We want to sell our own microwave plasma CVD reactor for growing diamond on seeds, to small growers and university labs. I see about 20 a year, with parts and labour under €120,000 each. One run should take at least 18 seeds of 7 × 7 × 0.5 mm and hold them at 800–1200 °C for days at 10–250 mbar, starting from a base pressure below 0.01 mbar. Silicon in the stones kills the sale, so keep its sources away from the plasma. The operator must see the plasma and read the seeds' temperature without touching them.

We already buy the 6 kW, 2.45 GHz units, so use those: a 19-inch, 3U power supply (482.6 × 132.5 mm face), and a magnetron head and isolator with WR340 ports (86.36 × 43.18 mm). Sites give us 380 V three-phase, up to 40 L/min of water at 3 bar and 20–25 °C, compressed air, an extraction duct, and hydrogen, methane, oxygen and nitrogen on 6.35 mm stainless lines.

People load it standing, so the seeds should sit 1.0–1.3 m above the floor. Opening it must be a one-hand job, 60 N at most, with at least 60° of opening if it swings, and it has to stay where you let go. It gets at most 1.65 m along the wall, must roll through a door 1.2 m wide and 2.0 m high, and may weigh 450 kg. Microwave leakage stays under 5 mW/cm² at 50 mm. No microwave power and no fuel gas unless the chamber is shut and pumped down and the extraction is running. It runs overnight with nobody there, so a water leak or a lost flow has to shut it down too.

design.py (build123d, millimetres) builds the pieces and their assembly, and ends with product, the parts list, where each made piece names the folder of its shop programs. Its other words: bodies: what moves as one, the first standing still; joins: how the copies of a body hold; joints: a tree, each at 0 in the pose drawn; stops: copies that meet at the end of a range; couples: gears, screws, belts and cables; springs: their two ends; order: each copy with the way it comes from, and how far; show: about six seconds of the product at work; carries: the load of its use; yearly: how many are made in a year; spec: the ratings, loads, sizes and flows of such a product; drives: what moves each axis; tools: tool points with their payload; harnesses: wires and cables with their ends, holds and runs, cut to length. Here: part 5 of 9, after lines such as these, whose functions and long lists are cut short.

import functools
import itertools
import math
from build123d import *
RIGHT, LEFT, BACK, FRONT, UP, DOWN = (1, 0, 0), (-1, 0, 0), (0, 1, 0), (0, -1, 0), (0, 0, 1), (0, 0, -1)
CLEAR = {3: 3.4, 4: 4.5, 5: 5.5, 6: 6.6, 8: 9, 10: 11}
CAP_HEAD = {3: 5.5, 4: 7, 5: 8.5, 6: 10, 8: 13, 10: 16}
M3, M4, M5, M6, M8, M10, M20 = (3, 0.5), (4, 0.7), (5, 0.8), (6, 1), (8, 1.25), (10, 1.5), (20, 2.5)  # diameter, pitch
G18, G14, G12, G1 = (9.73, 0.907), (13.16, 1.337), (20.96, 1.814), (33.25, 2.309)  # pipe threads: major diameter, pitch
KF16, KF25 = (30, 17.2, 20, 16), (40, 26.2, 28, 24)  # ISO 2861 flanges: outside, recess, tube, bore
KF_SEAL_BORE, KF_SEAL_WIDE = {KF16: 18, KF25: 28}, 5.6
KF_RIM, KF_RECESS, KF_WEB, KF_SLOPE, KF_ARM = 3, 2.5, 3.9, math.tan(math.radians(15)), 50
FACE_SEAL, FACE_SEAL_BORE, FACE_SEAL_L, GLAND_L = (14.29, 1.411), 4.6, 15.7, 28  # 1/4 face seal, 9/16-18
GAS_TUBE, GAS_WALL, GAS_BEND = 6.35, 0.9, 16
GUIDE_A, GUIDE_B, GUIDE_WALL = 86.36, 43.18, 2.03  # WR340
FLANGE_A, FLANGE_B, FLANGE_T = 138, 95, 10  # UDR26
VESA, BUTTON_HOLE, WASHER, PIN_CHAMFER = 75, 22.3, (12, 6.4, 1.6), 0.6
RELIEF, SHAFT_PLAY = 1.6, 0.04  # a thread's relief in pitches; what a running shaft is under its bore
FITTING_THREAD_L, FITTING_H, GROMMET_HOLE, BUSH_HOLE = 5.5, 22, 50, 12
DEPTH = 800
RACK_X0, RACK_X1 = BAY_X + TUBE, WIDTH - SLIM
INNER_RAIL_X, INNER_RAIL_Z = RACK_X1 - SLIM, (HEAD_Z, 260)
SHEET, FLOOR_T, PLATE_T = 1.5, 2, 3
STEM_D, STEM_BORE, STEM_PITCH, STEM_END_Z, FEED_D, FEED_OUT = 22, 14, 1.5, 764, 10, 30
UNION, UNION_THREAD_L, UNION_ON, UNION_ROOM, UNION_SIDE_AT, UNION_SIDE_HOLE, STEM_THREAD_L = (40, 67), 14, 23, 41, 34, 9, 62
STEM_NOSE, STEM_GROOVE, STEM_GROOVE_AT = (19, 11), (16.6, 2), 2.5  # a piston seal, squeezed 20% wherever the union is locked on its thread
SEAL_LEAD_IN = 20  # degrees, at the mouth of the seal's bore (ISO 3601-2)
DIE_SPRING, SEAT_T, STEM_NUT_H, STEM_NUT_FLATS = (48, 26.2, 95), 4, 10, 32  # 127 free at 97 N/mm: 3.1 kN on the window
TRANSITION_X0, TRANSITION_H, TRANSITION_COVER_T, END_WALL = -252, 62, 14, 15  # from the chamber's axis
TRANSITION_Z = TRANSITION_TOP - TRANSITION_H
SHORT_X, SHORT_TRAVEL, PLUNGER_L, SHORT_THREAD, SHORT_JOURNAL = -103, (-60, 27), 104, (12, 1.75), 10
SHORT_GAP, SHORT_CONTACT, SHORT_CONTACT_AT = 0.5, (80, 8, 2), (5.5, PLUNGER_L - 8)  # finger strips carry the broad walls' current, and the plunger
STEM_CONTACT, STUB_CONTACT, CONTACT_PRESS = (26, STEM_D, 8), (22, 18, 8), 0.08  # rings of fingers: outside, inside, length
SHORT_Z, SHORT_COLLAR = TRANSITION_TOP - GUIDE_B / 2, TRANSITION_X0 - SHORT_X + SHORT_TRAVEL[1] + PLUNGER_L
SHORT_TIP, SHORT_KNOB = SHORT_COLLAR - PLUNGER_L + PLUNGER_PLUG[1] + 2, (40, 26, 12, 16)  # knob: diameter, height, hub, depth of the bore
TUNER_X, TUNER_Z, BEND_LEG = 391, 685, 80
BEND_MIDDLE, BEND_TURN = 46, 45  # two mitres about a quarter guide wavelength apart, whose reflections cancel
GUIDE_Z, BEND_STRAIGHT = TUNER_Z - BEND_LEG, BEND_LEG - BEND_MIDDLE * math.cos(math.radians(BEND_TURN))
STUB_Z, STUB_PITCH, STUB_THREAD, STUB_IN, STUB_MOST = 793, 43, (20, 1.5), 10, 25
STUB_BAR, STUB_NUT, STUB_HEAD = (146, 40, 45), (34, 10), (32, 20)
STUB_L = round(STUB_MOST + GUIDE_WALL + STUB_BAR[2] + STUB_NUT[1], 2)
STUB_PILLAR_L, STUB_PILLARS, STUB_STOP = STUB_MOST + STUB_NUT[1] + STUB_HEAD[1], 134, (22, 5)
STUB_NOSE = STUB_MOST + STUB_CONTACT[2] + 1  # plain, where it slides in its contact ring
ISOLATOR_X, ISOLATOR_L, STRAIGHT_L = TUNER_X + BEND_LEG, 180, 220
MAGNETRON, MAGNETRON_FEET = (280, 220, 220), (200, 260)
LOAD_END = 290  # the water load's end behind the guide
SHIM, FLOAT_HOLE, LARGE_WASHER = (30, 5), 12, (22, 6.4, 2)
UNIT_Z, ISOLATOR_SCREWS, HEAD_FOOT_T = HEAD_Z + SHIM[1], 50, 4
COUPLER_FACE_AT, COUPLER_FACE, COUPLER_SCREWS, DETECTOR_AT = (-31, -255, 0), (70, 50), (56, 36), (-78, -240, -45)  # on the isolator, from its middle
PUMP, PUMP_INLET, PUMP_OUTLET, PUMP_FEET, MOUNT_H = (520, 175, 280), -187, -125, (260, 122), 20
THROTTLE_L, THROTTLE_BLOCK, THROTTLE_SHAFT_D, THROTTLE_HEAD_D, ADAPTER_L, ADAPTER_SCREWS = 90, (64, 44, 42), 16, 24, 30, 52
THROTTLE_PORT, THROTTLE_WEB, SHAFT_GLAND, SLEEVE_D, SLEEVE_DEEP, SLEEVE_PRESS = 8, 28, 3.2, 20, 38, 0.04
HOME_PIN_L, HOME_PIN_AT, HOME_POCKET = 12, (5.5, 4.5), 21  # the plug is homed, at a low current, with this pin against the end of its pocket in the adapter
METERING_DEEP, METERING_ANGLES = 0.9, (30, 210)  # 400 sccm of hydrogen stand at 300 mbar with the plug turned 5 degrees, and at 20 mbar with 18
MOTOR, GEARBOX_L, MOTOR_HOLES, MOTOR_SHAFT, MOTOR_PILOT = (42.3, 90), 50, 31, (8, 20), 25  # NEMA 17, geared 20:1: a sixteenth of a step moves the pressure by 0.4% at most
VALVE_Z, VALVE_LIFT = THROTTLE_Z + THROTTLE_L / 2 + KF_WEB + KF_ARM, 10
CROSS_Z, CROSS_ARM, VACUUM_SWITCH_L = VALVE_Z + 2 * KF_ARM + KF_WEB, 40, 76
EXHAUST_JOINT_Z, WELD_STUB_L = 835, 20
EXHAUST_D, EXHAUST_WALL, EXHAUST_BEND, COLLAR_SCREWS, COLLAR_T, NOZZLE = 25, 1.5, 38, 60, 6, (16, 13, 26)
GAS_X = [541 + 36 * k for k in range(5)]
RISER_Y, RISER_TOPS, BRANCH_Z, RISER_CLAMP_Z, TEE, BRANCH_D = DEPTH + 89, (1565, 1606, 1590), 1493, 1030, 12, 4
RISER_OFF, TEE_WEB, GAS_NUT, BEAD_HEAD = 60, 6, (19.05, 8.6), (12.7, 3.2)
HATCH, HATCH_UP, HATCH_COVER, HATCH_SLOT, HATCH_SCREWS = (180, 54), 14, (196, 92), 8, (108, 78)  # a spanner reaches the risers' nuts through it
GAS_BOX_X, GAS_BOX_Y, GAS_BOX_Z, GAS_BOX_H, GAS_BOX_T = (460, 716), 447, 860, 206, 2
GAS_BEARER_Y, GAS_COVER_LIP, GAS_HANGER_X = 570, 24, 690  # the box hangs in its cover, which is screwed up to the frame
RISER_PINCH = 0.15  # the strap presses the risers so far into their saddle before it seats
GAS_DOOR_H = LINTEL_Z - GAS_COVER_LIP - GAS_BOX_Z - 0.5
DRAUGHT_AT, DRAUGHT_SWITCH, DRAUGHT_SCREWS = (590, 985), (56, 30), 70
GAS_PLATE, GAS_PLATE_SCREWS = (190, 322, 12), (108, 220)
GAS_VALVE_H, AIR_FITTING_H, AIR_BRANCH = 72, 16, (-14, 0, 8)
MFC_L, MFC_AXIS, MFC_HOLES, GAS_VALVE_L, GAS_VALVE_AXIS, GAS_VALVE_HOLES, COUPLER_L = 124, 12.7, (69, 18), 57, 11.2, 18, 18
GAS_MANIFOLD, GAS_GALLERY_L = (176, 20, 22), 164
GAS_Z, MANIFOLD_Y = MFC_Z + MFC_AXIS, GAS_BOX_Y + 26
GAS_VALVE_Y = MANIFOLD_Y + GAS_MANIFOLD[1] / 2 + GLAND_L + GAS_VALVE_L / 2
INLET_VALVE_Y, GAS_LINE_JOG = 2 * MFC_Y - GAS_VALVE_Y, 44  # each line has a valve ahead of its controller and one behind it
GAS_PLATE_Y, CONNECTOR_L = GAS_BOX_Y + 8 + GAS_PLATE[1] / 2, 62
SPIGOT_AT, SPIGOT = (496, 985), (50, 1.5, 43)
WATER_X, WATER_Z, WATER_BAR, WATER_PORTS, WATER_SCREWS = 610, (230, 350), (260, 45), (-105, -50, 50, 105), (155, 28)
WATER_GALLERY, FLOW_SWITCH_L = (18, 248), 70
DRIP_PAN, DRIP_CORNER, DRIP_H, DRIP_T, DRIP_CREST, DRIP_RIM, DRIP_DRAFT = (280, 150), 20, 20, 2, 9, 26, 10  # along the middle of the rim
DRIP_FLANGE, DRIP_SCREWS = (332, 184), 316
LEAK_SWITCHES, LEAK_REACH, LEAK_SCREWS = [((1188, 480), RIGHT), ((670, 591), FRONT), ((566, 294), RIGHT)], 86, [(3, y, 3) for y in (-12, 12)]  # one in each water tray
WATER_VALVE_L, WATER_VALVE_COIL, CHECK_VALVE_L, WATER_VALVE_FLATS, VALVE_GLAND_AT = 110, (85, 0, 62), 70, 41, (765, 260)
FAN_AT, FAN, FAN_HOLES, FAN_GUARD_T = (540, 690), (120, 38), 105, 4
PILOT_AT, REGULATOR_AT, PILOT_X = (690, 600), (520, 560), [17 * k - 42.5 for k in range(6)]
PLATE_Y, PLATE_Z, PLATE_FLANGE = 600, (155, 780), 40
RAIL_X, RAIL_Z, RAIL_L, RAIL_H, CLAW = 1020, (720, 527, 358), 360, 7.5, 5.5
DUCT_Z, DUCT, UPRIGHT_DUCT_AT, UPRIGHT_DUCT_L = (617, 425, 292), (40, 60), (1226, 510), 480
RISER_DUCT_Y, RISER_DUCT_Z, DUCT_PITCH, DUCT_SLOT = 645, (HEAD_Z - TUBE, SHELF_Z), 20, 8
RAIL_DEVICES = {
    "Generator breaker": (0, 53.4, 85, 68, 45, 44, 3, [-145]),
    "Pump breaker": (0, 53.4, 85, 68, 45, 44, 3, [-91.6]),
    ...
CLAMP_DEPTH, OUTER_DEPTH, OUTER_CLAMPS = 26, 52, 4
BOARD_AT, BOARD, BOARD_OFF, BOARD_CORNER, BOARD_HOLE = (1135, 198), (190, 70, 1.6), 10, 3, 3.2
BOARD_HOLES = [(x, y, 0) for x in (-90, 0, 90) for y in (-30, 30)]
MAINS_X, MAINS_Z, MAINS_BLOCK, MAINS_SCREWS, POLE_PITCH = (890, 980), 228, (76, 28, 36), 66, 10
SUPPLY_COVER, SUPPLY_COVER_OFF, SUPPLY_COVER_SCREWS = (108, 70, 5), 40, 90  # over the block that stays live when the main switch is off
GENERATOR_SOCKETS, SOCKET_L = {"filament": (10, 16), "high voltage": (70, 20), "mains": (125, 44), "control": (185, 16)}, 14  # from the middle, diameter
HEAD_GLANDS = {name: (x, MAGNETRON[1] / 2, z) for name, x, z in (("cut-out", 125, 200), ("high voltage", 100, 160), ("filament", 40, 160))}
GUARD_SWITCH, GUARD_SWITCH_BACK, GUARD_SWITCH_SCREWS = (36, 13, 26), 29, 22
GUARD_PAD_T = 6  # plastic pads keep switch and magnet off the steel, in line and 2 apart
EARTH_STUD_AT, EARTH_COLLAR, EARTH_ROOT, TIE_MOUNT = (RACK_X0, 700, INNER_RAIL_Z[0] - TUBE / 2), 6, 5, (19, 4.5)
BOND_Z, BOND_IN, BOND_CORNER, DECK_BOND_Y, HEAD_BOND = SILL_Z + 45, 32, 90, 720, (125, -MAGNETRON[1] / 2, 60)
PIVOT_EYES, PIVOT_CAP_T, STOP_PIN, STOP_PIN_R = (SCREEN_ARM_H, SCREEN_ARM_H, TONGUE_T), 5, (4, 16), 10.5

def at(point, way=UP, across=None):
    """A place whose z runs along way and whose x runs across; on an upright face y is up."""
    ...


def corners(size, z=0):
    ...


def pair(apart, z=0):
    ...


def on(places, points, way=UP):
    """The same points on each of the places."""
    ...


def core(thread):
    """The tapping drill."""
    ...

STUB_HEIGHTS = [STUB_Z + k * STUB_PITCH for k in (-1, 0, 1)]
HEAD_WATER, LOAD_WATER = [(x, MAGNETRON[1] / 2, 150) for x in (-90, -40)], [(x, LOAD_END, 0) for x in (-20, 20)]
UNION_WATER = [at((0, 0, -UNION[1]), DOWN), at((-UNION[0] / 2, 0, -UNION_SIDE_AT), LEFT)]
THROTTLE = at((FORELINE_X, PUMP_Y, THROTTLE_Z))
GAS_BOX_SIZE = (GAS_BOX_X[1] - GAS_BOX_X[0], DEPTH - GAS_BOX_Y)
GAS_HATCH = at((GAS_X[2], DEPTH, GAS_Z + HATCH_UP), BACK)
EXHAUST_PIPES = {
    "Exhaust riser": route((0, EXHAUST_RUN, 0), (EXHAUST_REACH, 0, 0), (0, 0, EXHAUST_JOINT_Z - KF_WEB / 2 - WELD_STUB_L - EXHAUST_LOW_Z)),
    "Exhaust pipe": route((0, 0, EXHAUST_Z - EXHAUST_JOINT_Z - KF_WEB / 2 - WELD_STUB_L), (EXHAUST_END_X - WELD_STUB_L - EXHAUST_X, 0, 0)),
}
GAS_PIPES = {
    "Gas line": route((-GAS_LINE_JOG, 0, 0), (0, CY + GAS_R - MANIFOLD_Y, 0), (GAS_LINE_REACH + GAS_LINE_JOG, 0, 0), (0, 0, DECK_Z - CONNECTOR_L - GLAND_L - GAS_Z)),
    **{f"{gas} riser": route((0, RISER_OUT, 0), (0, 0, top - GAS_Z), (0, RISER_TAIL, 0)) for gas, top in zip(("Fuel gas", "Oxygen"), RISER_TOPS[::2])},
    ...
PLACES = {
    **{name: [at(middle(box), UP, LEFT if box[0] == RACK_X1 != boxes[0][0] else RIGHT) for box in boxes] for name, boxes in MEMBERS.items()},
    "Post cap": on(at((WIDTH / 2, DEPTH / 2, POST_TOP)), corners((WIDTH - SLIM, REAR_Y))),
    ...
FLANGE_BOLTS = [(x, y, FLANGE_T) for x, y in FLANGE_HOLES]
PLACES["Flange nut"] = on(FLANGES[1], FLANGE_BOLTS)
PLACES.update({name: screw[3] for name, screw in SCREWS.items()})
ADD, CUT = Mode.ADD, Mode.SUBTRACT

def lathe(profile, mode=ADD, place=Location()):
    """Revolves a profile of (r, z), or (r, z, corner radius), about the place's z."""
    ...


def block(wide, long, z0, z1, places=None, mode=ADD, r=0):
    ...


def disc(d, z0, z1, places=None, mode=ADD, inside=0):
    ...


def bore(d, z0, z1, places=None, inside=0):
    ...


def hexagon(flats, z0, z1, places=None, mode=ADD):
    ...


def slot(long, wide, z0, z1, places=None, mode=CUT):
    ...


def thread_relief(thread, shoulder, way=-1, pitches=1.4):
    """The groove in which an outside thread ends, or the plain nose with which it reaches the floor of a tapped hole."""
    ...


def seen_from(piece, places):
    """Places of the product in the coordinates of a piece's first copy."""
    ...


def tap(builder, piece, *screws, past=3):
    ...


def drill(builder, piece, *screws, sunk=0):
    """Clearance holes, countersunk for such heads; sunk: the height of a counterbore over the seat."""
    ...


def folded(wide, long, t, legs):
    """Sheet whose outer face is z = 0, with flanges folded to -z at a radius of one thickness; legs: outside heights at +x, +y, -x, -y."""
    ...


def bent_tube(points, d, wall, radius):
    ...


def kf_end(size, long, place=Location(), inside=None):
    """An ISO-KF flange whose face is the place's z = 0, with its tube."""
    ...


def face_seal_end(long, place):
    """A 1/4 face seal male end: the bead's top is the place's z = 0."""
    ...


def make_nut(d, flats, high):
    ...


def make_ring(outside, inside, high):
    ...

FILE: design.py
def make_short_contact():
    """A row of arched fingers, as they lie pressed."""
    long, wide, high = SHORT_CONTACT
    with BuildPart() as strip:
        with BuildSketch(Plane.YZ):
            Trapezoid(wide, high, 35, align=(Align.CENTER, Align.MIN))
            offset(amount=-0.3, mode=CUT)
        extrude(amount=long / 2, both=True)
        block(0.6, wide, 0.6, high, [(x, 0, 0) for x in range(10 - long // 2, long // 2, 10)], CUT)
    return strip.part


def make_contact_ring(outside, inside, long):
    """A sleeve whose fingers bow in to the rod that slides through it."""
    r = (outside + CONTACT_PRESS) / 2
    with BuildPart() as ring:
        lathe([(r - 1, 0), (r - 0.3, 0), (r, 0.6), (r, long - 0.6), (r - 0.3, long), (r - 1, long), (inside / 2, long / 2 + 1), (inside / 2, long / 2 - 1)])
    return ring.part


def make_short_screw():
    """Its collar and the knob hold the end wall between them."""
    tip, collar, r = SHORT_TIP, SHORT_COLLAR, SHORT_THREAD[0] / 2
    with BuildPart() as screw:
        journal = SHORT_JOURNAL / 2 - 0.025
        lathe([(0, tip), (r - 1, tip), (r, tip + 1), (r, collar), (9, collar), (9, -END_WALL - 0.05), (journal, -END_WALL - 0.05), (journal, 14), (0, 14)])
        thread_relief(SHORT_THREAD, SHORT_COLLAR)
    return screw.part


def make_short_knob():
    d, high, hub, deep = SHORT_KNOB
    with BuildPart() as knob:
        lathe([(SHORT_JOURNAL / 2, 0), (11, 0), (11, hub), (d / 2, hub), (d / 2, high - 1), (d / 2 - 1, high), (0, high), (0, deep), (SHORT_JOURNAL / 2, deep)])
        tap(knob, "Short knob", "Knob set screw", past=2)
    return knob.part

def make_spring_seat():
    with BuildPart() as seat:
        lathe([(STEM_D / 2 + 0.2, 0), (26, 0), (26, SEAT_T), (12.8, SEAT_T), (12.8, SEAT_T + 6), (STEM_D / 2 + 0.2, SEAT_T + 6)])
    return seat.part


def make_die_spring(outside, inside, long):
    coils = int(2 * long / (outside - inside))
    with BuildPart() as spring:
        disc(outside, 0, long, inside=inside)
        bore(outside + 1, -0.175 * long / coils, 0.175 * long / coils, [(0, 0, long * k / coils) for k in range(1, coils)], inside=outside - 0.3 * (outside - inside))
    return spring.part


def make_stem_nut():
    return make_nut(STEM_D, STEM_NUT_FLATS, STEM_NUT_H)


def make_water_union():
    """Water enters the feed tube from below, and leaves the stem by the side. It is turned until its side port faces the hose, and the third stem nut locks it."""
    with BuildPart() as union:
        block(UNION[0], UNION[0], -UNION[1], 0, r=3)
        bore(STEM_D, -UNION_THREAD_L, 0)
        r, lead_in = STEM_NOSE[0] / 2, (core((STEM_D, STEM_PITCH)) - STEM_NOSE[0]) / 2
        mouth, taper = -UNION_THREAD_L - 1.5 * STEM_PITCH, lead_in / math.tan(math.radians(SEAL_LEAD_IN))
        lathe([(0, 0), (r + lead_in, 0), (r + lead_in, mouth), (r, mouth - taper), (r, -UNION_ON - 2), (0, -UNION_ON - 2)], CUT)
        bore(STEM_BORE, -UNION_ROOM, 0)
        bore(FEED_D + 0.05, -UNION[1], 0)
        bore(UNION_SIDE_HOLE, -UNION[0] / 2, 0, UNION_WATER[1:])
        bore(G14[0], -10, 0, UNION_WATER)
    return union.part


GUIDE_OUTSIDE = (GUIDE_B + 2 * GUIDE_WALL, GUIDE_A + 2 * GUIDE_WALL)


def make_guide_flange():
    """The tube is brazed through it; then both are faced in one cut, flat within 0.02, so that the guide's rim bears all round."""
    with BuildPart() as flange:
        block(FLANGE_B, FLANGE_A, 0, FLANGE_T, r=6)
        block(GUIDE_OUTSIDE[0] + 0.1, GUIDE_OUTSIDE[1] + 0.1, 0, FLANGE_T, mode=CUT, r=GUIDE_WALL)
        bore(CLEAR[6], -FLANGE_T, 0, FLANGE_BOLTS)
    return flange.part


def guide_tube(end, start=0):
    block(*GUIDE_OUTSIDE, start, end, r=GUIDE_WALL)
    block(GUIDE_B, GUIDE_A, start, end, mode=CUT)


def make_tuner_tube():
    with BuildPart() as tube:
        guide_tube(TRANSITION_Z - TUNER_Z)
        bore(STUB_CONTACT[0] + 0.5, 0, GUIDE_B, [at((0, 0, z - TUNER_Z), RIGHT) for z in STUB_HEIGHTS])
    return tube.part


def mitre(z, side):
    """Cuts the far (1) or the near (-1) end of a tube, for a turn toward +x."""
    split(bisect_by=Plane(Pos(0, 0, z) * Rot(0, side * BEND_TURN / 2, 0)), keep=Keep.BOTTOM if side > 0 else Keep.TOP)


def make_bend_tube():
    with BuildPart() as tube:
        guide_tube(BEND_LEG)
        mitre(BEND_STRAIGHT, 1)
    return tube.part


def make_bend_middle():
    with BuildPart() as tube:
        guide_tube(BEND_LEG, -GUIDE_B)
        mitre(0, -1)
        mitre(BEND_MIDDLE, 1)
    return tube.part


def make_straight_tube():
    with BuildPart() as tube:
        guide_tube(STRAIGHT_L)
    return tube.part


def make_stub_bar():
    with BuildPart() as bar:
        block(*STUB_BAR[:2], 0, STUB_BAR[2])
        bore(STUB_THREAD[0], 0, STUB_BAR[2], [(z - STUB_Z, 0, 0) for z in STUB_HEIGHTS])
        bore(STUB_CONTACT[0], 0, STUB_CONTACT[2], seen_from("Stub bar", "Stub contact"))
        bore(M5[0], -12, 0, pair(STUB_PILLARS, STUB_BAR[2]))
    return bar.part


def make_tuning_stub():
    """At full depth its head meets the lock nut, and right out the stop."""
    r, head, top = STUB_THREAD[0] / 2, STUB_HEAD[0] / 2, STUB_L + STUB_HEAD[1]
    with BuildPart() as stub:
        lathe([(0, 0), (STUB_CONTACT[1] / 2, 0, 3), (STUB_CONTACT[1] / 2, STUB_NOSE), (r, STUB_NOSE + 1), (r, STUB_L), (head, STUB_L), (head, top - 1), (head - 1, top), (0, top)])
        thread_relief(STUB_THREAD, STUB_L)
    return stub.part


def make_stub_stop():
    with BuildPart() as stop:
        block(STUB_BAR[0], STUB_STOP[0], 0, STUB_STOP[1], r=3)
        drill(stop, "Stub stop", "Stub stop screw")
    return stop.part


def make_stub_lock_nut():
    with BuildPart() as nut:
        disc(STUB_NUT[0], 0, STUB_NUT[1])
        chamfer(nut.edges().filter_by(GeomType.CIRCLE), 1)
        bore(STUB_THREAD[0], 0, STUB_NUT[1])
    return nut.part


def make_isolator():
    """Three-port circulator with the water load on its rear port, and the coupler for reflected power in front."""
    ends, face = [at((way[0] * ISOLATOR_L / 2, 0, 0), way, UP) for way in (LEFT, RIGHT)], at(COUPLER_FACE_AT, FRONT)
    with BuildPart() as unit:
        block(FLANGE_B, FLANGE_A, -14, 0, ends, r=6)
        block(ISOLATOR_L - 28, 230, -30, 30, [(0, -35, 0)], r=4)
        disc(100, UNIT_Z - GUIDE_Z, 38)  # magnets
        block(FLANGE_A, FLANGE_B, 80, 100, [at((0, 0, 0), BACK)], r=6)
        block(96, 54, 100, LOAD_END, [at((0, 0, 0), BACK)], r=4)
        block(*COUPLER_FACE, -110, 0, [face], r=3)
        disc(7, 0, 3, on(face, corners(COUPLER_SCREWS)), inside=3)
        disc(22, 0, 3, on(face, [(-14, 0, 0)]), inside=14)  # cap of the trimmer
        block(26, 24, -12, 12, [DETECTOR_AT[:2]], r=2)
        lathe([(0, 0), (4, 0), (4, 5), (8, 5), (8, 20), (10, 20), (10, 34), (0, 34)], place=Pos(DETECTOR_AT))  # detector
        block(GUIDE_B, GUIDE_A, -ISOLATOR_L, 0, ends[:1], CUT)
        block(GUIDE_A, GUIDE_B, 0, LOAD_END - 60, [at((0, 0, 0), BACK)], CUT)
        block(60, 30, LOAD_END - 50, LOAD_END - 10, [at((0, 0, 0), BACK)], CUT)
        bore(G14[0], -10, 0, [at(port, BACK) for port in LOAD_WATER])
        tap(unit, "Isolator", "Flange screw", "Isolator screw")
    return unit.part


def make_magnetron_head():
    long, wide, high = MAGNETRON
    mouth = at((-long / 2 - 14, 0, GUIDE_Z - UNIT_Z), LEFT, UP)
    with BuildPart() as head:
        block(long, wide, 0, high, r=6)
        block(MAGNETRON_FEET[0] + 30, MAGNETRON_FEET[1] + 24, 0, HEAD_FOOT_T, r=5)
        block(FLANGE_B, FLANGE_A, -14, 0, [mouth], r=6)
        block(GUIDE_B, GUIDE_A, -170, 0, [mouth], CUT)
        disc(20, GUIDE_Z - UNIT_Z - 8, GUIDE_Z - UNIT_Z + GUIDE_B, [(-10, 0, 0)])  # aerial
        block(70, 20, -30, -10, [at((-65, wide / 2, HEAD_WATER[0][2]), BACK)], CUT)
        bore(G14[0], -10, 0, [at(port, BACK) for port in HEAD_WATER])
        hexagon(19, 0, SOCKET_L, [at(gland, BACK) for gland in HEAD_GLANDS.values()])
        slot(160, 6, -3, 0, [at((0, -wide / 2, z), FRONT) for z in range(110, 200, 14)])
        bore(M6[0], -8, 0, [at(HEAD_BOND, FRONT)])
        bore(FLOAT_HOLE, 0, HEAD_FOOT_T, corners(MAGNETRON_FEET))
        tap(head, "Magnetron head", "Flange screw")
    return head.part


def make_shim():
    side, t = SHIM
    with BuildPart() as shim:
        block(side, side, 0, t, r=2)
        slot(side + CLEAR[6], CLEAR[6], 0, t, [at((0, side / 2, 0), UP, BACK)])
    return shim.part


# ================================================================ Vacuum line
def make_kf_ring(size):
    with BuildPart() as ring:
        disc(size[1] - 0.2, -4, 4)
        disc(KF_SEAL_BORE[size], -KF_WEB / 2, KF_WEB / 2)
        bore(size[3], -4, 4)
    return ring.part


def make_kf_seal(size):
    """A 5 mm cord, as it lies squeezed between the flanges."""
    with BuildPart() as seal:
        with BuildSketch(Plane.XZ):
            with Locations(((KF_SEAL_BORE[size] + KF_SEAL_WIDE) / 2, 0)):
                RectangleRounded(KF_SEAL_WIDE, KF_WEB, 0.4 * KF_WEB)
        revolve(axis=Axis.Z)
    return seal.part


def make_kf_clamp_half(size, side):
    """Side 1 carries the swing bolt, and the wing nut bears on side -1."""
    rim, inside, outside = size[0] / 2, size[2] / 2 + 2, size[0] / 2 + 7.5
    bolt, hinge = [at((outside + 8, 0, 0), FRONT)], [(2 - outside, 0, 0)]

    def flank(r):
        return KF_RIM + KF_WEB / 2 + KF_SLOPE * (rim - r)

    with BuildPart() as clamp:
        disc(2 * outside, -8, 8)
        block(22, 18, -8, 8, [(outside + 3, 0, 0)])
        disc(10, -8, 8, hinge)
        lathe([(0, -8), (inside, -8), (inside, -flank(inside)), (rim + 2, -flank(rim + 2)), (rim + 2, flank(rim + 2)), (inside, flank(inside)), (inside, 8), (0, 8)], CUT)
        block(40, 2, -8, 8, [(outside, 0, 0)], CUT)
        block(120, 60, -8, 8, [(0, -30 * side, 0)], CUT)
        if side > 0:
            disc(5, -12, 25, bolt)
            disc(10, -13, -9, bolt)
        else:
            disc(11, 9, 17, bolt)
            block(3, 26, 13, 23, bolt)
            bore(5, 0, 25, bolt)
    return clamp.part


def make_gauge_cross():
    lines = [(KF25, KF_ARM, Location()), (KF16, CROSS_ARM, at((0, 0, 0), RIGHT))]
    with BuildPart() as cross:
        for (outside, _, tube, _), arm, place in lines:
            half = [(0, arm), (outside / 2, arm), (outside / 2, arm - KF_RIM), (tube / 2, arm - KF_RIM - KF_SLOPE * (outside - tube) / 2)]
            lathe(half + [(r, -z) for r, z in reversed(half)], place=place)
        for (_, recess, _, clear), arm, place in lines:
            bore(clear, -arm, arm, [place])
            bore(recess, arm - KF_RECESS, arm, [place, place * Rot(180, 0, 0)])
    return cross.part


def make_gauge_tee():
    ends = [at(Vector(way) * -CROSS_ARM, way) for way in (LEFT, RIGHT, FRONT)]
    with BuildPart() as tee:
        block(22, 22, -11, 11)
        block(18, 18, -9, 9, mode=CUT)
        for place in ends:
            kf_end(KF16, CROSS_ARM - 10, place)
        bore(KF16[3], 0, CROSS_ARM - 8.5, ends)
    return tee.part


def make_vacuum_switch():
    """Its two contacts close only once the atmosphere has pressed the lid down on its microwave gasket."""
    with BuildPart() as switch:
        kf_end(KF16, 24)
        disc(38, 24, VACUUM_SWITCH_L - 10)
        disc(12, VACUUM_SWITCH_L - 10, VACUUM_SWITCH_L)
    return switch.part


def make_capacitance_gauge():
    with BuildPart() as gauge:
        kf_end(KF16, 30)
        disc(55, 30, 109)
        block(30, 12, 109, 115, r=2)
    return gauge.part


def make_pirani_gauge():
    with BuildPart() as gauge:
        kf_end(KF16, 28)
        block(33, 33, 28, 85, r=4)
        block(12, 8, 75, 85, mode=CUT)
    return gauge.part


def make_isolation_valve():
    with BuildPart() as valve:
        kf_end(KF25, 34)
        kf_end(KF25, KF_ARM, at((KF_ARM, 0, KF_ARM), LEFT))
        disc(43, 30, 72)
        block(43, 43, 72, 80, r=3)
        disc(41, 80, 161)
        disc(10, 161, 167, inside=4)
        bore(38, 33, 69)
        bore(KF25[3], 20, 34)
        bore(KF25[3], 0, 30, [at((0, 0, KF_ARM), RIGHT)])
        bore(8.1, 69, 120)
        bore(32.1, 120, 128 + VALVE_LIFT)
    return valve.part


def make_isolation_poppet():
    with BuildPart() as poppet:
        lathe([(0, 33), (15, 33), (15, 38), (4, 38), (4, 120), (16, 120), (16, 128), (0, 128)])
    return poppet.part


def make_vacuum_elbow():
    with BuildPart() as elbow:
        bent_tube([(0, 0, 10 - KF_ARM), (0, 0, 0), (KF_ARM - 10, 0, 0)], KF25[2], 2, 30)
        kf_end(KF25, 10, Pos(0, 0, -KF_ARM))
        kf_end(KF25, 10, at((KF_ARM, 0, 0), LEFT))
    return elbow.part


def make_bellows(long):
    cuff, wall, crest, root = 17, 0.4, 16, 12.4
    halves = 2 * ((long - 2 * cuff) // 7)
    wave = [(crest if k % 2 else root, cuff + k * (long - 2 * cuff) / halves) for k in range(halves + 1)]
    with BuildPart() as hose:
        kf_end(KF25, cuff + 0.5)
        kf_end(KF25, cuff + 0.5, at((0, 0, long), DOWN))
        lathe(wave + [(r - wall, z) for r, z in reversed(wave)])
    return hose.part


def make_throttle_body():
    wide, deep, high = THROTTLE_BLOCK
    face = at((0, deep / 2, 0), BACK)
    with BuildPart() as body:
        block(wide, deep, -high / 2, high / 2, r=3)
        for way in (UP, DOWN):
            kf_end(KF25, (THROTTLE_L - high) / 2, at((0, 0, -way[2] * THROTTLE_L / 2), way))
        bore(KF25[3], THROTTLE_WEB / 2, high / 2, [at((0, 0, 0), way) for way in (UP, DOWN)])
        bore(THROTTLE_PORT, -high / 2, high / 2)
        bore(SLEEVE_D, -SLEEVE_DEEP, 0, [face])
        tap(body, "Throttle body", "Adapter screw")
    return body.part


def make_throttle_sleeve():
    """The plug's dry bearing; its end is the floor of the O-ring's gland."""
    with BuildPart() as sleeve:
        disc(SLEEVE_D + SLEEVE_PRESS, 0, SLEEVE_DEEP - SHAFT_GLAND)
        chamfer(sleeve.edges().filter_by(GeomType.CIRCLE).sort_by(Axis.Z)[0], PIN_CHAMFER)
        bore(THROTTLE_SHAFT_D + SLEEVE_PRESS, 0, SLEEVE_DEEP)  # it closes to size as it is pressed in
        bore(THROTTLE_PORT, -SLEEVE_D, SLEEVE_D, seen_from("Throttle sleeve", [THROTTLE]))
    return sleeve.part


def make_throttle_shaft():
    """A plug that runs dry: two V grooves meter the gas until its cross bore opens. Its head takes the motor's shaft and keeps the O-ring in."""
    face, r = THROTTLE_BLOCK[1] / 2, THROTTLE_SHAFT_D / 2
    with BuildPart() as shaft:
        disc(THROTTLE_SHAFT_D - SHAFT_PLAY, face - SLEEVE_DEEP + 1, face + 0.1)
        disc(THROTTLE_HEAD_D, face + 0.1, face + 24)
        bore(MOTOR_SHAFT[0], face + ADAPTER_L - MOTOR_SHAFT[1] - 1, face + 24)
        bore(STOP_PIN[0], -HOME_PIN_L, 0, seen_from("Throttle shaft", "Throttle stop pin"))
        bore(THROTTLE_PORT, -r, r, [at((0, 0, 0), RIGHT)])
        for angle in METERING_ANGLES:
            with BuildSketch(Plane.XZ.rotated((0, 0, angle))) as groove:
                Polygon((r - METERING_DEEP, 0), (r, -METERING_DEEP), (r, METERING_DEEP), align=None)
            extrude(groove.sketch, r, both=True, mode=CUT)
        tap(shaft, "Throttle shaft", "Throttle set screw", past=1)
    return shaft.part


def make_throttle_adapter():
    with BuildPart() as adapter:
        block(THROTTLE_BLOCK[0], THROTTLE_BLOCK[2], 0, ADAPTER_L, r=3)
        bore(MOTOR_PILOT, 0, ADAPTER_L)
        block(HOME_POCKET, HOME_POCKET, 0, 2 * HOME_PIN_AT[1], [((STOP_PIN[0] - HOME_POCKET) / 2,) * 2], CUT, r=3)
        bore(6, -4, 20, seen_from("Throttle adapter", "Throttle set screw"))
        drill(adapter, "Throttle adapter", "Adapter screw")
        drill(adapter, "Throttle adapter", "Motor screw", sunk=ADAPTER_L)
    return adapter.part


def make_throttle_motor():
    with BuildPart() as motor:
        block(MOTOR[0], MOTOR[0], -MOTOR[1], 0)
        chamfer(motor.edges().filter_by(Axis.Z), 4)
        bore(2 * MOTOR[0], 8 - GEARBOX_L, -8, inside=MOTOR[0] - 1)  # the gearbox's ring
        disc(MOTOR_PILOT - 0.04, 0, 2)
        block(16, 6, -MOTOR[1], 10 - MOTOR[1], [(0, -MOTOR[0] / 2 - 3, 0)])
        bore(MOTOR_SHAFT[0] + 0.06, -36, 2)
        bore(22.2, -30.1, -9.9)
        bore(3, -4.5, 0, corners((MOTOR_HOLES, MOTOR_HOLES)))
    return motor.part


def make_throttle_motor_shaft():
    with BuildPart() as shaft:
        disc(MOTOR_SHAFT[0], -35, MOTOR_SHAFT[1])
        disc(22, -30, -10)
        block(6, 2, 6, MOTOR_SHAFT[1], [(0, MOTOR_SHAFT[0] / 2 + 0.5, 0)], CUT)
    return shaft.part


def make_vacuum_pump():
    long, wide, high = PUMP
    axis = [at((0, 0, 110), RIGHT)]
    with BuildPart() as pump:
        block(PUMP_FEET[0] + 30, wide, 0, 12, r=6)
        block(100, 40, -long / 2, 0, [at((0, 0, 30), RIGHT)])
        block(104, high - 64, -long / 2, 0, [at((0, 0, high / 2 + 2), RIGHT)], r=10)  # oil box
        block(150, 5, -110, -10, [at((0, 0, z), RIGHT) for z in range(70, 230, 22)])  # fins
        disc(150, 0, 50, axis)
        disc(104, 50, 200, axis)
        disc(140, 200, long / 2, axis)  # fan cowl
        block(80, 80, 150, 205, [(125, 0, 0)], r=5)  # terminal box
        disc(44, -5, 5, [at((25, 0, 202), BACK)], inside=24)  # lifting eye
        disc(32, 0, 4, [at((-long / 2, 0, 110), LEFT)], inside=24)  # sight glass
        for x in (PUMP_INLET, PUMP_OUTLET):
            kf_end(KF25, 30, at((x, 0, high), DOWN))
            bore(KF25[3], high - 70, high - 20, [(x, 0, 0)])
        block(PUMP_OUTLET - PUMP_INLET + 40, 40, high - 110, high - 70, [((PUMP_INLET + PUMP_OUTLET) / 2, 0, 0)], CUT)
        drill(pump, "Vacuum pump", "Pump screw")
    return pump.part


def make_pump_mount():
    with BuildPart() as mount:
        disc(30, 0, MOUNT_H)
        disc(8, -12, 0)
        bore(8, MOUNT_H - 10, MOUNT_H)
    return mount.part


def exhaust_tube(name):
    with BuildPart() as pipe:
        bent_tube(EXHAUST_PIPES[name], EXHAUST_D, EXHAUST_WALL, EXHAUST_BEND)
    return pipe.part


def make_exhaust_riser():
    return exhaust_tube("Exhaust riser")


def make_exhaust_pipe():
    return exhaust_tube("Exhaust pipe")


def make_weld_flange():
    with BuildPart() as flange:
        kf_end((*KF25[:2], EXHAUST_D, EXHAUST_D - 2 * EXHAUST_WALL), WELD_STUB_L)
    return flange.part


def make_exhaust_collar():
    with BuildPart() as collar:
        disc(COLLAR_SCREWS + 16, 0, COLLAR_T, inside=EXHAUST_D + 0.2)
        drill(collar, "Exhaust collar", "Collar screw")
    return collar.part


def make_exhaust_nozzle():
    """A plain tube end, for the compression fitting of the building's exhaust line."""
    with BuildPart() as nozzle:
        kf_end((*KF25[:2], *NOZZLE[:2]), NOZZLE[2])
    return nozzle.part


# ================================================================ Gas, water and air
def make_gas_box():
    """Every face seal at supply pressure lies inside it. With the door off and the nuts of the risers and the line undone, the gas plate slides out of its front."""
    with BuildPart() as box:
        folded(*GAS_BOX_SIZE, GAS_BOX_T, (GAS_BOX_H, 0, GAS_BOX_H, GAS_BOX_H))
        block(*HATCH, -5, 5, seen_from("Gas box", [GAS_HATCH]), CUT, r=5)
        bore(SPIGOT[0] - 2 * SPIGOT[1], -5, 5, seen_from("Gas box", "Exhaust spigot"))
        slot(70, 10, -5, 5, seen_from("Gas box", [at((GAS_BOX_X[0], MANIFOLD_Y - 30, GAS_Z), LEFT)]))
        bore(GROMMET_HOLE, -5, 5, seen_from("Gas box", PLACES["Shelf grommet"][-1:]))
        bore(CLEAR[6], -6, 0, seen_from("Gas box", PLACES["Riser standoff"] + PLACES["Extraction switch"]))
        bore(CAP_HEAD[5] + 1, 0, 12, seen_from("Gas box", PLACES["Controller screw"] + PLACES["Gas valve screw"]))  # ways to the screws, by which the extraction's air also enters
        drill(box, "Gas box", "Gas plate screw")
        tap(box, "Gas box", "Gas box screw", "Gas hatch screw", "Gas cover screw", "Gas door screw", "Extraction switch screw")
    return box.part


def make_gas_box_cover():
    with BuildPart() as cover:
        folded(GAS_BOX_SIZE[0] + 2 * GAS_BOX_T, GAS_BOX_SIZE[1] + GAS_BOX_T, GAS_BOX_T, (GAS_COVER_LIP, 0, GAS_COVER_LIP, GAS_COVER_LIP))
        drill(cover, "Gas box cover", "Gas cover screw", "Gas hanger screw")
    return cover.part


def make_gas_box_door():
    with BuildPart() as door:
        folded(GAS_BOX_SIZE[0] + 2 * GAS_BOX_T, GAS_DOOR_H, GAS_BOX_T, (GAS_COVER_LIP, 0, GAS_COVER_LIP, 0))
        drill(door, "Gas box door", "Gas door screw")
    return door.part


def make_gas_hatch_cover():
    """It drops over the risers; the air that its slots let in sweeps their nuts."""
    with BuildPart() as cover:
        block(*HATCH_COVER, 0, GAS_BOX_T, r=4)
        slot(HATCH_COVER[1] - 2 * HATCH_UP + HATCH_SLOT, HATCH_SLOT, 0, GAS_BOX_T, [at((x - GAS_X[2], -HATCH_COVER[1] / 2, 0), UP, BACK) for x in GAS_X])
        drill(cover, "Gas hatch cover", "Gas hatch screw")
    return cover.part


def make_extraction_switch():
    """It feels the suction in the gas box, which is lost when the extraction stops or the door is off."""
    with BuildPart() as switch:
        disc(DRAUGHT_SWITCH[0], 0, DRAUGHT_SWITCH[1])
        slot(DRAUGHT_SCREWS + 12, 12, 0, 3, mode=ADD)
        disc(6, -8, 0, inside=3)
        drill(switch, "Extraction switch", "Extraction switch screw")
    return switch.part


def make_gas_plate():
    """Two steps bring the valves' axis to that of the controllers."""
    with BuildPart() as plate:
        block(*GAS_PLATE[:2], 0, GAS_PLATE[2], r=4)
        block(GAS_PLATE[0], 28, 0, GAS_PLATE[2] + MFC_AXIS - GAS_VALVE_AXIS, [(0, y - GAS_PLATE_Y, 0) for y in (GAS_VALVE_Y, INLET_VALVE_Y)])
        drill(plate, "Gas plate", "Controller screw", "Gas valve screw", "Gas manifold screw", sunk=8)
        tap(plate, "Gas plate", "Gas plate screw", past=6)
    return plate.part


def make_flow_controller():
    with BuildPart() as mfc:
        block(80, 28.5, 0, 25.4)
        block(76, 28, 25.4, 122, r=2)
        block(30, 12, 122, 128, r=2)
        for way in (LEFT, RIGHT):
            end = at((-way[0] * MFC_L / 2, 0, MFC_AXIS), way)
            face_seal_end(FACE_SEAL_L, end)
            hexagon(19, FACE_SEAL_L, 22, [end])
        bore(FACE_SEAL_BORE, -MFC_L / 2, MFC_L / 2, [at((0, 0, MFC_AXIS), RIGHT)])
        bore(4, 0, 6, corners(MFC_HOLES)[::3])
    return mfc.part


def make_gas_valve():
    with BuildPart() as valve:
        block(28.5, 28.5, 0, 2 * GAS_VALVE_AXIS)
        lathe([(0, 20), (13, 20), (13, 32), (9, 32), (9, 38), (17, 38), (17, GAS_VALVE_H - 2), (15, GAS_VALVE_H), (0, GAS_VALVE_H)])
        bore(M5[0], GAS_VALVE_H - 5, GAS_VALVE_H)
        for way in (LEFT, RIGHT):
            face_seal_end(15, at((-way[0] * GAS_VALVE_L / 2, 0, GAS_VALVE_AXIS), way))
        bore(FACE_SEAL_BORE, -GAS_VALVE_L / 2, GAS_VALVE_L / 2, [at((0, 0, GAS_VALVE_AXIS), RIGHT)])
        bore(5, 0, 6, corners((GAS_VALVE_HOLES, GAS_VALVE_HOLES))[::3])
    return valve.part


def make_gas_gland():
    """Weld gland with its female nut and gasket; the mate's bead bears at z = 0."""
    with BuildPart() as gland:
        hexagon(GAS_NUT[0], -12, GAS_NUT[1])
        disc(GAS_TUBE, 0, GLAND_L)
        bore(FACE_SEAL[0], -12, 0)
        bore(FACE_SEAL_BORE, 0, GLAND_L)
    return gland.part


def make_gas_coupler():
    with BuildPart() as coupler:
        hexagon(GAS_NUT[0], -12, COUPLER_L / 2 - 0.5, [(0, 0, 0), at((0, 0, COUPLER_L), DOWN)])
        disc(14, 0, COUPLER_L)
        bore(FACE_SEAL[0], -12, 0, [(0, 0, 0), at((0, 0, COUPLER_L), DOWN)])
        bore(FACE_SEAL_BORE, 0, COUPLER_L)
    return coupler.part


def make_air_fitting(tee):
    """Push-in elbow or tee for 4 mm hose, which swivels on its M5 stud."""
    mouths = [at(AIR_BRANCH, LEFT)] + [at((0, 0, AIR_FITTING_H))] * tee
    with BuildPart() as fitting:
        disc(M5[0], -4, 0)
        hexagon(8, 0, 3)
        disc(10, 3, AIR_FITTING_H)
        disc(9, AIR_BRANCH[0], 0, mouths[:1])
        bore(4, -5, 0, mouths)
        bore(2, AIR_BRANCH[0], 0, mouths)
        bore(2.5, -4, AIR_BRANCH[2] + 2)
    return fitting.part


def make_gas_outlet():
    with BuildPart() as outlet:
        face_seal_end(FACE_SEAL_L, Location())
        hexagon(16, FACE_SEAL_L, GLAND_L - GAS_TUBE)
        disc(GAS_TUBE, FACE_SEAL_L, GLAND_L)
        bore(FACE_SEAL_BORE, 0, GLAND_L)
    return outlet.part


def make_line_gland():
    with BuildPart() as gland:
        disc(BEAD_HEAD[0], 0, BEAD_HEAD[1])
        disc(GAS_TUBE, 0, GLAND_L)
        bore(FACE_SEAL_BORE, 0, GLAND_L)
    return gland.part


def make_line_nut():
    """It goes on the gland before that is welded; run back along the line, it lets the gas plate slide past."""
    with BuildPart() as nut:
        hexagon(GAS_NUT[0], -12, GAS_NUT[1])
        bore(FACE_SEAL[0], -12, BEAD_HEAD[1])
        bore(CLEAR[6], 0, GAS_NUT[1])
    return nut.part


def make_gas_manifold():
    long, wide, high = GAS_MANIFOLD
    with BuildPart() as manifold:
        block(long, wide, 0, high)
        bore(FACE_SEAL_BORE, -long / 2, GAS_GALLERY_L - long / 2, [at((0, 0, MFC_AXIS), RIGHT)])
        bore(BRANCH_D, 0, wide / 2, [at((x - GAS_X[2], 0, MFC_AXIS), BACK) for x in GAS_X])
        tap(manifold, "Gas manifold", "Gas manifold screw", past=2.5)
    return manifold.part


def gas_tube(name):
    with BuildPart() as tube:
        bent_tube(GAS_PIPES[name], GAS_TUBE, GAS_WALL, GAS_BEND)
    return tube.part


def make_gas_line():
    return gas_tube("Gas line")


def make_fuel_gas_riser():
    return gas_tube("Fuel gas riser")


def make_nitrogen_riser():
    return gas_tube("Nitrogen riser")


def make_nitrogen_tail():
    return gas_tube("Nitrogen tail")


def make_oxygen_riser():
    return gas_tube("Oxygen riser")


def make_vent_riser():
    return gas_tube("Vent riser")


def make_branch_tee():
    """The nitrogen riser and its tail are welded into its two sockets."""
    with BuildPart() as tee:
        block(TEE, TEE, -8, 8)
        bore(GAS_TUBE + 0.05, TEE_WEB / 2, 8, [at((0, 0, 0), way) for way in (UP, DOWN)])
        bore(FACE_SEAL_BORE, -8, 8)
        bore(BRANCH_D, 0, TEE / 2, [at((0, 0, 0), BACK)])
    return tee.part


def make_riser_saddle():
    high = RISER_Y - DEPTH - PLATE_T - RISER_OFF
    with BuildPart() as saddle:
        block(170, 16, 0, high + GAS_TUBE / 2 - RISER_PINCH)
        block(GAS_TUBE + 0.15, 16, high - GAS_TUBE / 2, high + GAS_TUBE / 2, [(x - GAS_X[2], 0, 0) for x in GAS_X], CUT)
        drill(saddle, "Riser saddle", "Riser screw")
    return saddle.part


def make_riser_strap():
    with BuildPart() as strap:
        block(170, 16, 0, PLATE_T, r=2)
        drill(strap, "Riser strap", "Riser screw")
    return strap.part


def make_exhaust_spigot():
    return make_ring(SPIGOT[0], SPIGOT[0] - 2 * SPIGOT[1], SPIGOT[2])


def make_water_manifold():
    long, side = WATER_BAR
    end, ports = [at((long / 2, 0, side / 2), RIGHT)], [(x, 0, 0) for x in WATER_PORTS]
    with BuildPart() as manifold:
        block(long, side, 0, side)
        bore(WATER_GALLERY[0], -WATER_GALLERY[1], 0, end)
        bore(G12[0], -17, 0, end)
        bore(G1[0], 0, 21)
        bore(core(G14), side / 2, side, ports)
        bore(G14[0], side - 11, side, ports)
        tap(manifold, "Water manifold", "Water manifold screw")
    return manifold.part


def make_drip_tray():
    """One formed sheet: the pan, a hollow rim round it, and a flange that lies on the floor."""
    (long, wide), low, high = DRIP_PAN, DRIP_T / 2, DRIP_H - DRIP_T / 2
    crest, half = DRIP_CREST / 2, DRIP_RIM / 2
    foot = crest + (high - low) * math.tan(math.radians(DRIP_DRAFT))
    with BuildPart() as tray:
        block(*DRIP_FLANGE, 0, DRIP_T)
        block(long + DRIP_RIM, wide + DRIP_RIM, 0, DRIP_T, mode=CUT, r=DRIP_CORNER + half)
        with BuildSketch(mode=Mode.PRIVATE) as path:
            RectangleRounded(long, wide, DRIP_CORNER)
        with BuildSketch(Plane.XZ.shift_origin((long / 2, 0, 0))) as section:
            with BuildLine():
                FilletPolyline((-half, low), (-foot, low), (-crest, high), (crest, high), (foot, low), (half, low), radius=2 * DRIP_T)
            trace(line_width=DRIP_T)
        sweep(section.sketch, path.wire())
        block(long - DRIP_RIM, wide - DRIP_RIM, 0, DRIP_T, r=DRIP_CORNER - half)
        drill(tray, "Drip tray", "Drip tray screw")
    return tray.part


def make_leak_switch():
    """Its arm reaches over the tray's rim, and 8 mm of water lift its float."""
    with BuildPart() as switch:
        block(24, 36, 0, 3, r=3)
        block(4, 20, 0, DRIP_H + 9, [(-10, 0, 0)])
        block(LEAK_REACH + 4, 20, DRIP_H + 3, DRIP_H + 9, [(-10 - LEAK_REACH / 2, 0, 0)])
        disc(8, DRIP_T + 1, DRIP_H + 3, [(-LEAK_REACH, 0, 0)])
        disc(24, DRIP_T + 2, DRIP_T + 14, [(-LEAK_REACH, 0, 0)])
        drill(switch, "Leak switch", "Leak switch screw")
    return switch.part


def make_manifold_plug():
    with BuildPart() as plug:
        disc(G12[0], -11, 0)
        disc(26, 0, 4)
        hexagon(10, -4, 4, mode=CUT)
    return plug.part


def make_water_nipple():
    barbs = [point for z in (28, 37, 46) for point in ((12.5, z), (13.5, z), (12.5, z + 8))]
    with BuildPart() as nipple:
        lathe([(0, -14), (G1[0] / 2, -14), (G1[0] / 2, 0), (12.5, 0), *barbs, (0, 54)])
        hexagon(38, 0, 14)
        bore(20, -14, 54)
    return nipple.part


def valve_body(long):
    """G1 male into the manifold, and G1 female for the hose nipple."""
    disc(G1[0], -14, 0)
    hexagon(38, 0, 14)
    disc(WATER_VALVE_FLATS - 1, 14, long - 18)
    hexagon(WATER_VALVE_FLATS, long - 18, long)
    bore(20, -14, long)
    bore(G1[0], long - 16, long)


def make_water_valve():
    """Its spring shuts the supply when a leak switch opens, or the 24 V fail."""
    reach, _, z = WATER_VALVE_COIL
    bonnet = [at((0, 0, z), RIGHT)]
    with BuildPart() as valve:
        block(56, 56, 8, 36, bonnet, r=8)
        disc(16, 36, 42, bonnet)
        block(32, 40, 42, reach, bonnet, r=4)
        valve_body(WATER_VALVE_L)
    return valve.part


def make_check_valve():
    """It keeps the chiller's return line from feeding a leak."""
    with BuildPart() as valve:
        valve_body(CHECK_VALVE_L)
    return valve.part


def make_flow_switch():
    with BuildPart() as switch:
        disc(G14[0], -8, 0)
        hexagon(22, 0, FLOW_SWITCH_L)
        block(18, 22, 14, 56, [(0, 14, 0)], r=2)
        bore(9, -8, FLOW_SWITCH_L)
        bore(G14[0], FLOW_SWITCH_L - 10, FLOW_SWITCH_L)
    return switch.part


def make_fan_frame():
    with BuildPart() as frame:
        block(FAN[0], FAN[0], 0, FAN[1], r=6)
        bore(FAN[0] - 4, 0, FAN[1])
        block(FAN[0] - 2, 5, 0, 3, [Rot(0, 0, 45), Rot(0, 0, 135)])
        lathe([(0, 0), (24, 0), (24, 4), (4, 4), (4, 24), (6, 24), (6, 27), (0, 27)])
        bore(CLEAR[4], 0, FAN[1], corners((FAN_HOLES, FAN_HOLES)))
    return frame.part


def make_fan_rotor():
    with BuildPart() as rotor:
        lathe([(4.05, 4.2), (24, 4.2), (24, 35, 3), (0, 35), (0, 27.2), (6.2, 27.2), (6.2, 23.9), (4.05, 23.9)])
        block(34, 30, -0.75, 0.75, [Rot(0, 0, 360 * k / 7) * Pos(38, 0, 20) * Rot(45, 0, 0) for k in range(7)])
    return rotor.part


def make_fan_guard():
    with BuildPart() as guard:
        block(FAN[0], FAN[0], 0, FAN_GUARD_T, r=6)
        for d in range(44, FAN[0], 18):
            bore(d, 0, FAN_GUARD_T, inside=d - 14)
        block(FAN[0], 3, 0, FAN_GUARD_T, [Rot(0, 0, 45), Rot(0, 0, 135)])
        bore(CLEAR[4], 0, FAN_GUARD_T, corners((FAN_HOLES, FAN_HOLES)))
    return guard.part

def make_pilot_valve_block():
    with BuildPart() as valves:
        block(120, 60, 0, 20, r=2)
        block(15, 70, 20, 48, [(x, -8, 0) for x in PILOT_X])
        disc(9, 0, 8, [at((x, 30, 10), BACK) for x in PILOT_X], inside=4)
        disc(12, 0, 8, [at((0, -30, 10), FRONT)], inside=9)
        disc(12, 0, 8, [at((-60, 0, 10), LEFT)], inside=6)
        tap(valves, "Pilot valve block", "Air screw")
    return valves.part


def make_air_regulator():
    upright = [at((0, 0, 22), BACK)]
    with BuildPart() as regulator:
        block(42, 40, 0, 44, r=3)
        disc(30, 20, 62, upright)  # knob
        disc(34, -72, -20, upright)  # bowl
        disc(32, 44, 56)  # gauge
        disc(14, -20, 0, inside=6)  # inlet
        disc(12, 0, 12, [at((21, 0, 22), RIGHT)], inside=6)
        tap(regulator, "Air regulator", "Air screw")
    return regulator.part


# ================================================================ Electrics
def make_mounting_plate():
    """Shims of 2 to 8 fill the gaps to the welded rails, and the screws float 3 mm each way in their holes."""
    with BuildPart() as plate:
        folded(INNER_RAIL_X - RACK_X0 - 2 * SHIM[1], PLATE_Z[1] - PLATE_Z[0], FLOOR_T, (PLATE_FLANGE, 0, PLATE_FLANGE, 0))
        bore(3, -FLOOR_T, 0, seen_from("Mounting plate", "Board standoff"))
        bore(4, -FLOOR_T, 0, seen_from("Mounting plate", "Cover standoff"))
        bore(FLOAT_HOLE, -FLOOR_T, 0, seen_from("Mounting plate", "Plate washer"))
        tap(plate, "Mounting plate", "Rail screw", "Supply block screw")
    return plate.part


def make_mounting_rail():
    """Top hat 35 x 7.5, EN 60715."""
    with BuildPart() as rail:
        block(RAIL_L, 27, 0, RAIL_H)
        block(RAIL_L, 35, RAIL_H - 1, RAIL_H)
        block(RAIL_L, 25, 1, RAIL_H, mode=CUT)
        drill(rail, "Mounting rail", "Rail screw")
    return rail.part


def make_duct(name, long):
    """Its fingers are broken out where wires leave it."""
    (wide, high), inward, gaps = DUCT, PLACES[name][0].inverse(), set()
    for a, b in ([(inward * Pos(point)).position for point in stretch] for stretch in Loom.stretches):
        for wall in (y for y in (-wide / 2, wide / 2) if (a.Y - y) * (b.Y - y) < 0):
            x, _, z = a + (b - a) * ((wall - a.Y) / (b.Y - a.Y))
            fingers = range((DUCT_PITCH - long) // 2, long // 2, DUCT_PITCH)
            gaps |= {(finger, wall, 0) for finger in fingers if abs(finger - x) < DUCT_PITCH - DUCT_SLOT + 3 and 0 < z < high}
    with BuildPart() as duct:
        block(long, wide, 0, high)
        block(long, wide - 4, 2, high - 2, mode=CUT)
        block(DUCT_SLOT, wide, 4, high - 4, [(x, 0, 0) for x in range(DUCT_PITCH - long // 2, long // 2, DUCT_PITCH)], CUT)
        if gaps:
            block(DUCT_PITCH, 6, 4, high - 4, sorted(gaps), CUT)
        bore(CLEAR[4], 0, 2, pair(long - 40))
        bore(10, high - 2, high, pair(long - 40))
    return duct.part


def clamp_row(name, side, outer=False):
    """The mouths of a rail device's upper (1) or lower (-1) wire clamps; the outer row takes 24 V."""
    _, wide, high, *_, clamps, _ = RAIL_DEVICES[name]
    clamps, depth = (OUTER_CLAMPS, OUTER_DEPTH) if outer else (clamps, CLAMP_DEPTH)
    return [at((wide * ((k + 0.5) / clamps - 0.5), side * high / 2, depth), (0, side, 0)) for k in range(clamps)]


def make_rail_device(name):
    """Two claws snap behind the rail's edges; the wire clamps open up and down, and their screws to the front."""
    _, wide, high, deep, nose, shoulder, clamps, _ = RAIL_DEVICES[name]
    mouths, d = clamp_row(name, 1) + clamp_row(name, -1), min(7, round(0.7 * wide / clamps, 1))
    with BuildPart() as device:
        block(wide, high, 0, CLAW + shoulder)
        block(wide, nose, 0, CLAW + deep)
        block(wide, 35.2, CLAW - 1.2, CLAW, mode=CUT)
        block(wide, 32, 0, CLAW, mode=CUT)
        block(d, d, -8, 0, mouths, CUT)
        bore(d, -4, 0, [(mouth.position.X, math.copysign(high + nose, mouth.position.Y) / 4, CLAW + shoulder) for mouth in mouths])
        if name in ("Contactor", "Power supply"):
            block(4, 4, -8, 0, clamp_row(name, -1, True), CUT)
        if "breaker" in name:
            block(wide - 8, 8, CLAW + deep, CLAW + deep + 6, [(0, 6, 0)])
    return device.part


def make_tie_mount():
    wide, high = TIE_MOUNT
    with BuildPart() as mount:
        block(wide, wide, 0, 1.8, r=2)
        block(9, 7, 0, high)
        block(5, 7, 1.8, high - 1.2, mode=CUT)
    return mount.part


def make_guard_switch():
    with BuildPart() as switch:
        block(*GUARD_SWITCH[:2], 0, GUARD_SWITCH[2], r=2)
        drill(switch, "Guard switch", "Guard switch screw")
    return switch.part


def make_guard_switch_pad():
    with BuildPart() as pad:
        block(*GUARD_SWITCH[:2], 0, GUARD_PAD_T, r=2)
        drill(pad, "Guard switch pad", "Guard switch screw")
    return pad.part


def make_guard_magnet_pad():
    with BuildPart() as pad:
        block(*GUARD_SWITCH[::2], 0, GUARD_PAD_T, r=2)
    return pad.part


def earth_post():
    """Its nut clamps the ring on the collar."""
    disc(M6[0], 0, EARTH_COLLAR + 10)
    hexagon(13, 0, EARTH_COLLAR)
    hexagon(10, EARTH_COLLAR + 1, EARTH_COLLAR + 6)


def make_earth_stud():
    """Its collar stands on bare metal."""
    with BuildPart() as stud:
        disc(M6[0], -EARTH_ROOT, 0)
        earth_post()
    return stud.part


def make_welded_earth_stud():
    with BuildPart() as stud:
        disc(20, 0, SHEET)
        earth_post()
    return stud.part


def make_interlock_board():
    with BuildPart() as board:
        block(*BOARD[:2], 0, BOARD[2], r=BOARD_CORNER)
        bore(BOARD_HOLE, 0, BOARD[2], BOARD_HOLES)
    return board.part


def make_gland(d, flats, high, cable):
    with BuildPart() as gland:
        disc(d, -9, 0)
        hexagon(flats, 0, high / 5)
        lathe([(0, 1), (0.46 * flats, 1), (0.46 * flats, high, 0.18 * flats), (0, high)])
        bore(cable, -9, high)
    return gland.part


def make_supply_block():
    long, wide, high = MAINS_BLOCK
    poles = [POLE_PITCH * k for k in range(-2, 3)]
    with BuildPart() as terminals:
        block(long, wide, 0, 4, r=2)
        block(5 * POLE_PITCH + 4, wide, 0, high, r=1)
        bore(5, -10, 0, [at((x, way[1] * wide / 2, high / 2), way) for x in poles for way in (FRONT, BACK)])
        bore(6, high - 8, high, [(x, y, 0) for x in poles for y in (-8, 8)])
        drill(terminals, "Supply block", "Supply block screw")
    return terminals.part


def make_supply_cover():
    with BuildPart() as cover:
        block(*SUPPLY_COVER[:2], 0, SUPPLY_COVER[2], r=4)
        drill(cover, "Supply cover", "Supply cover screw")
    return cover.part
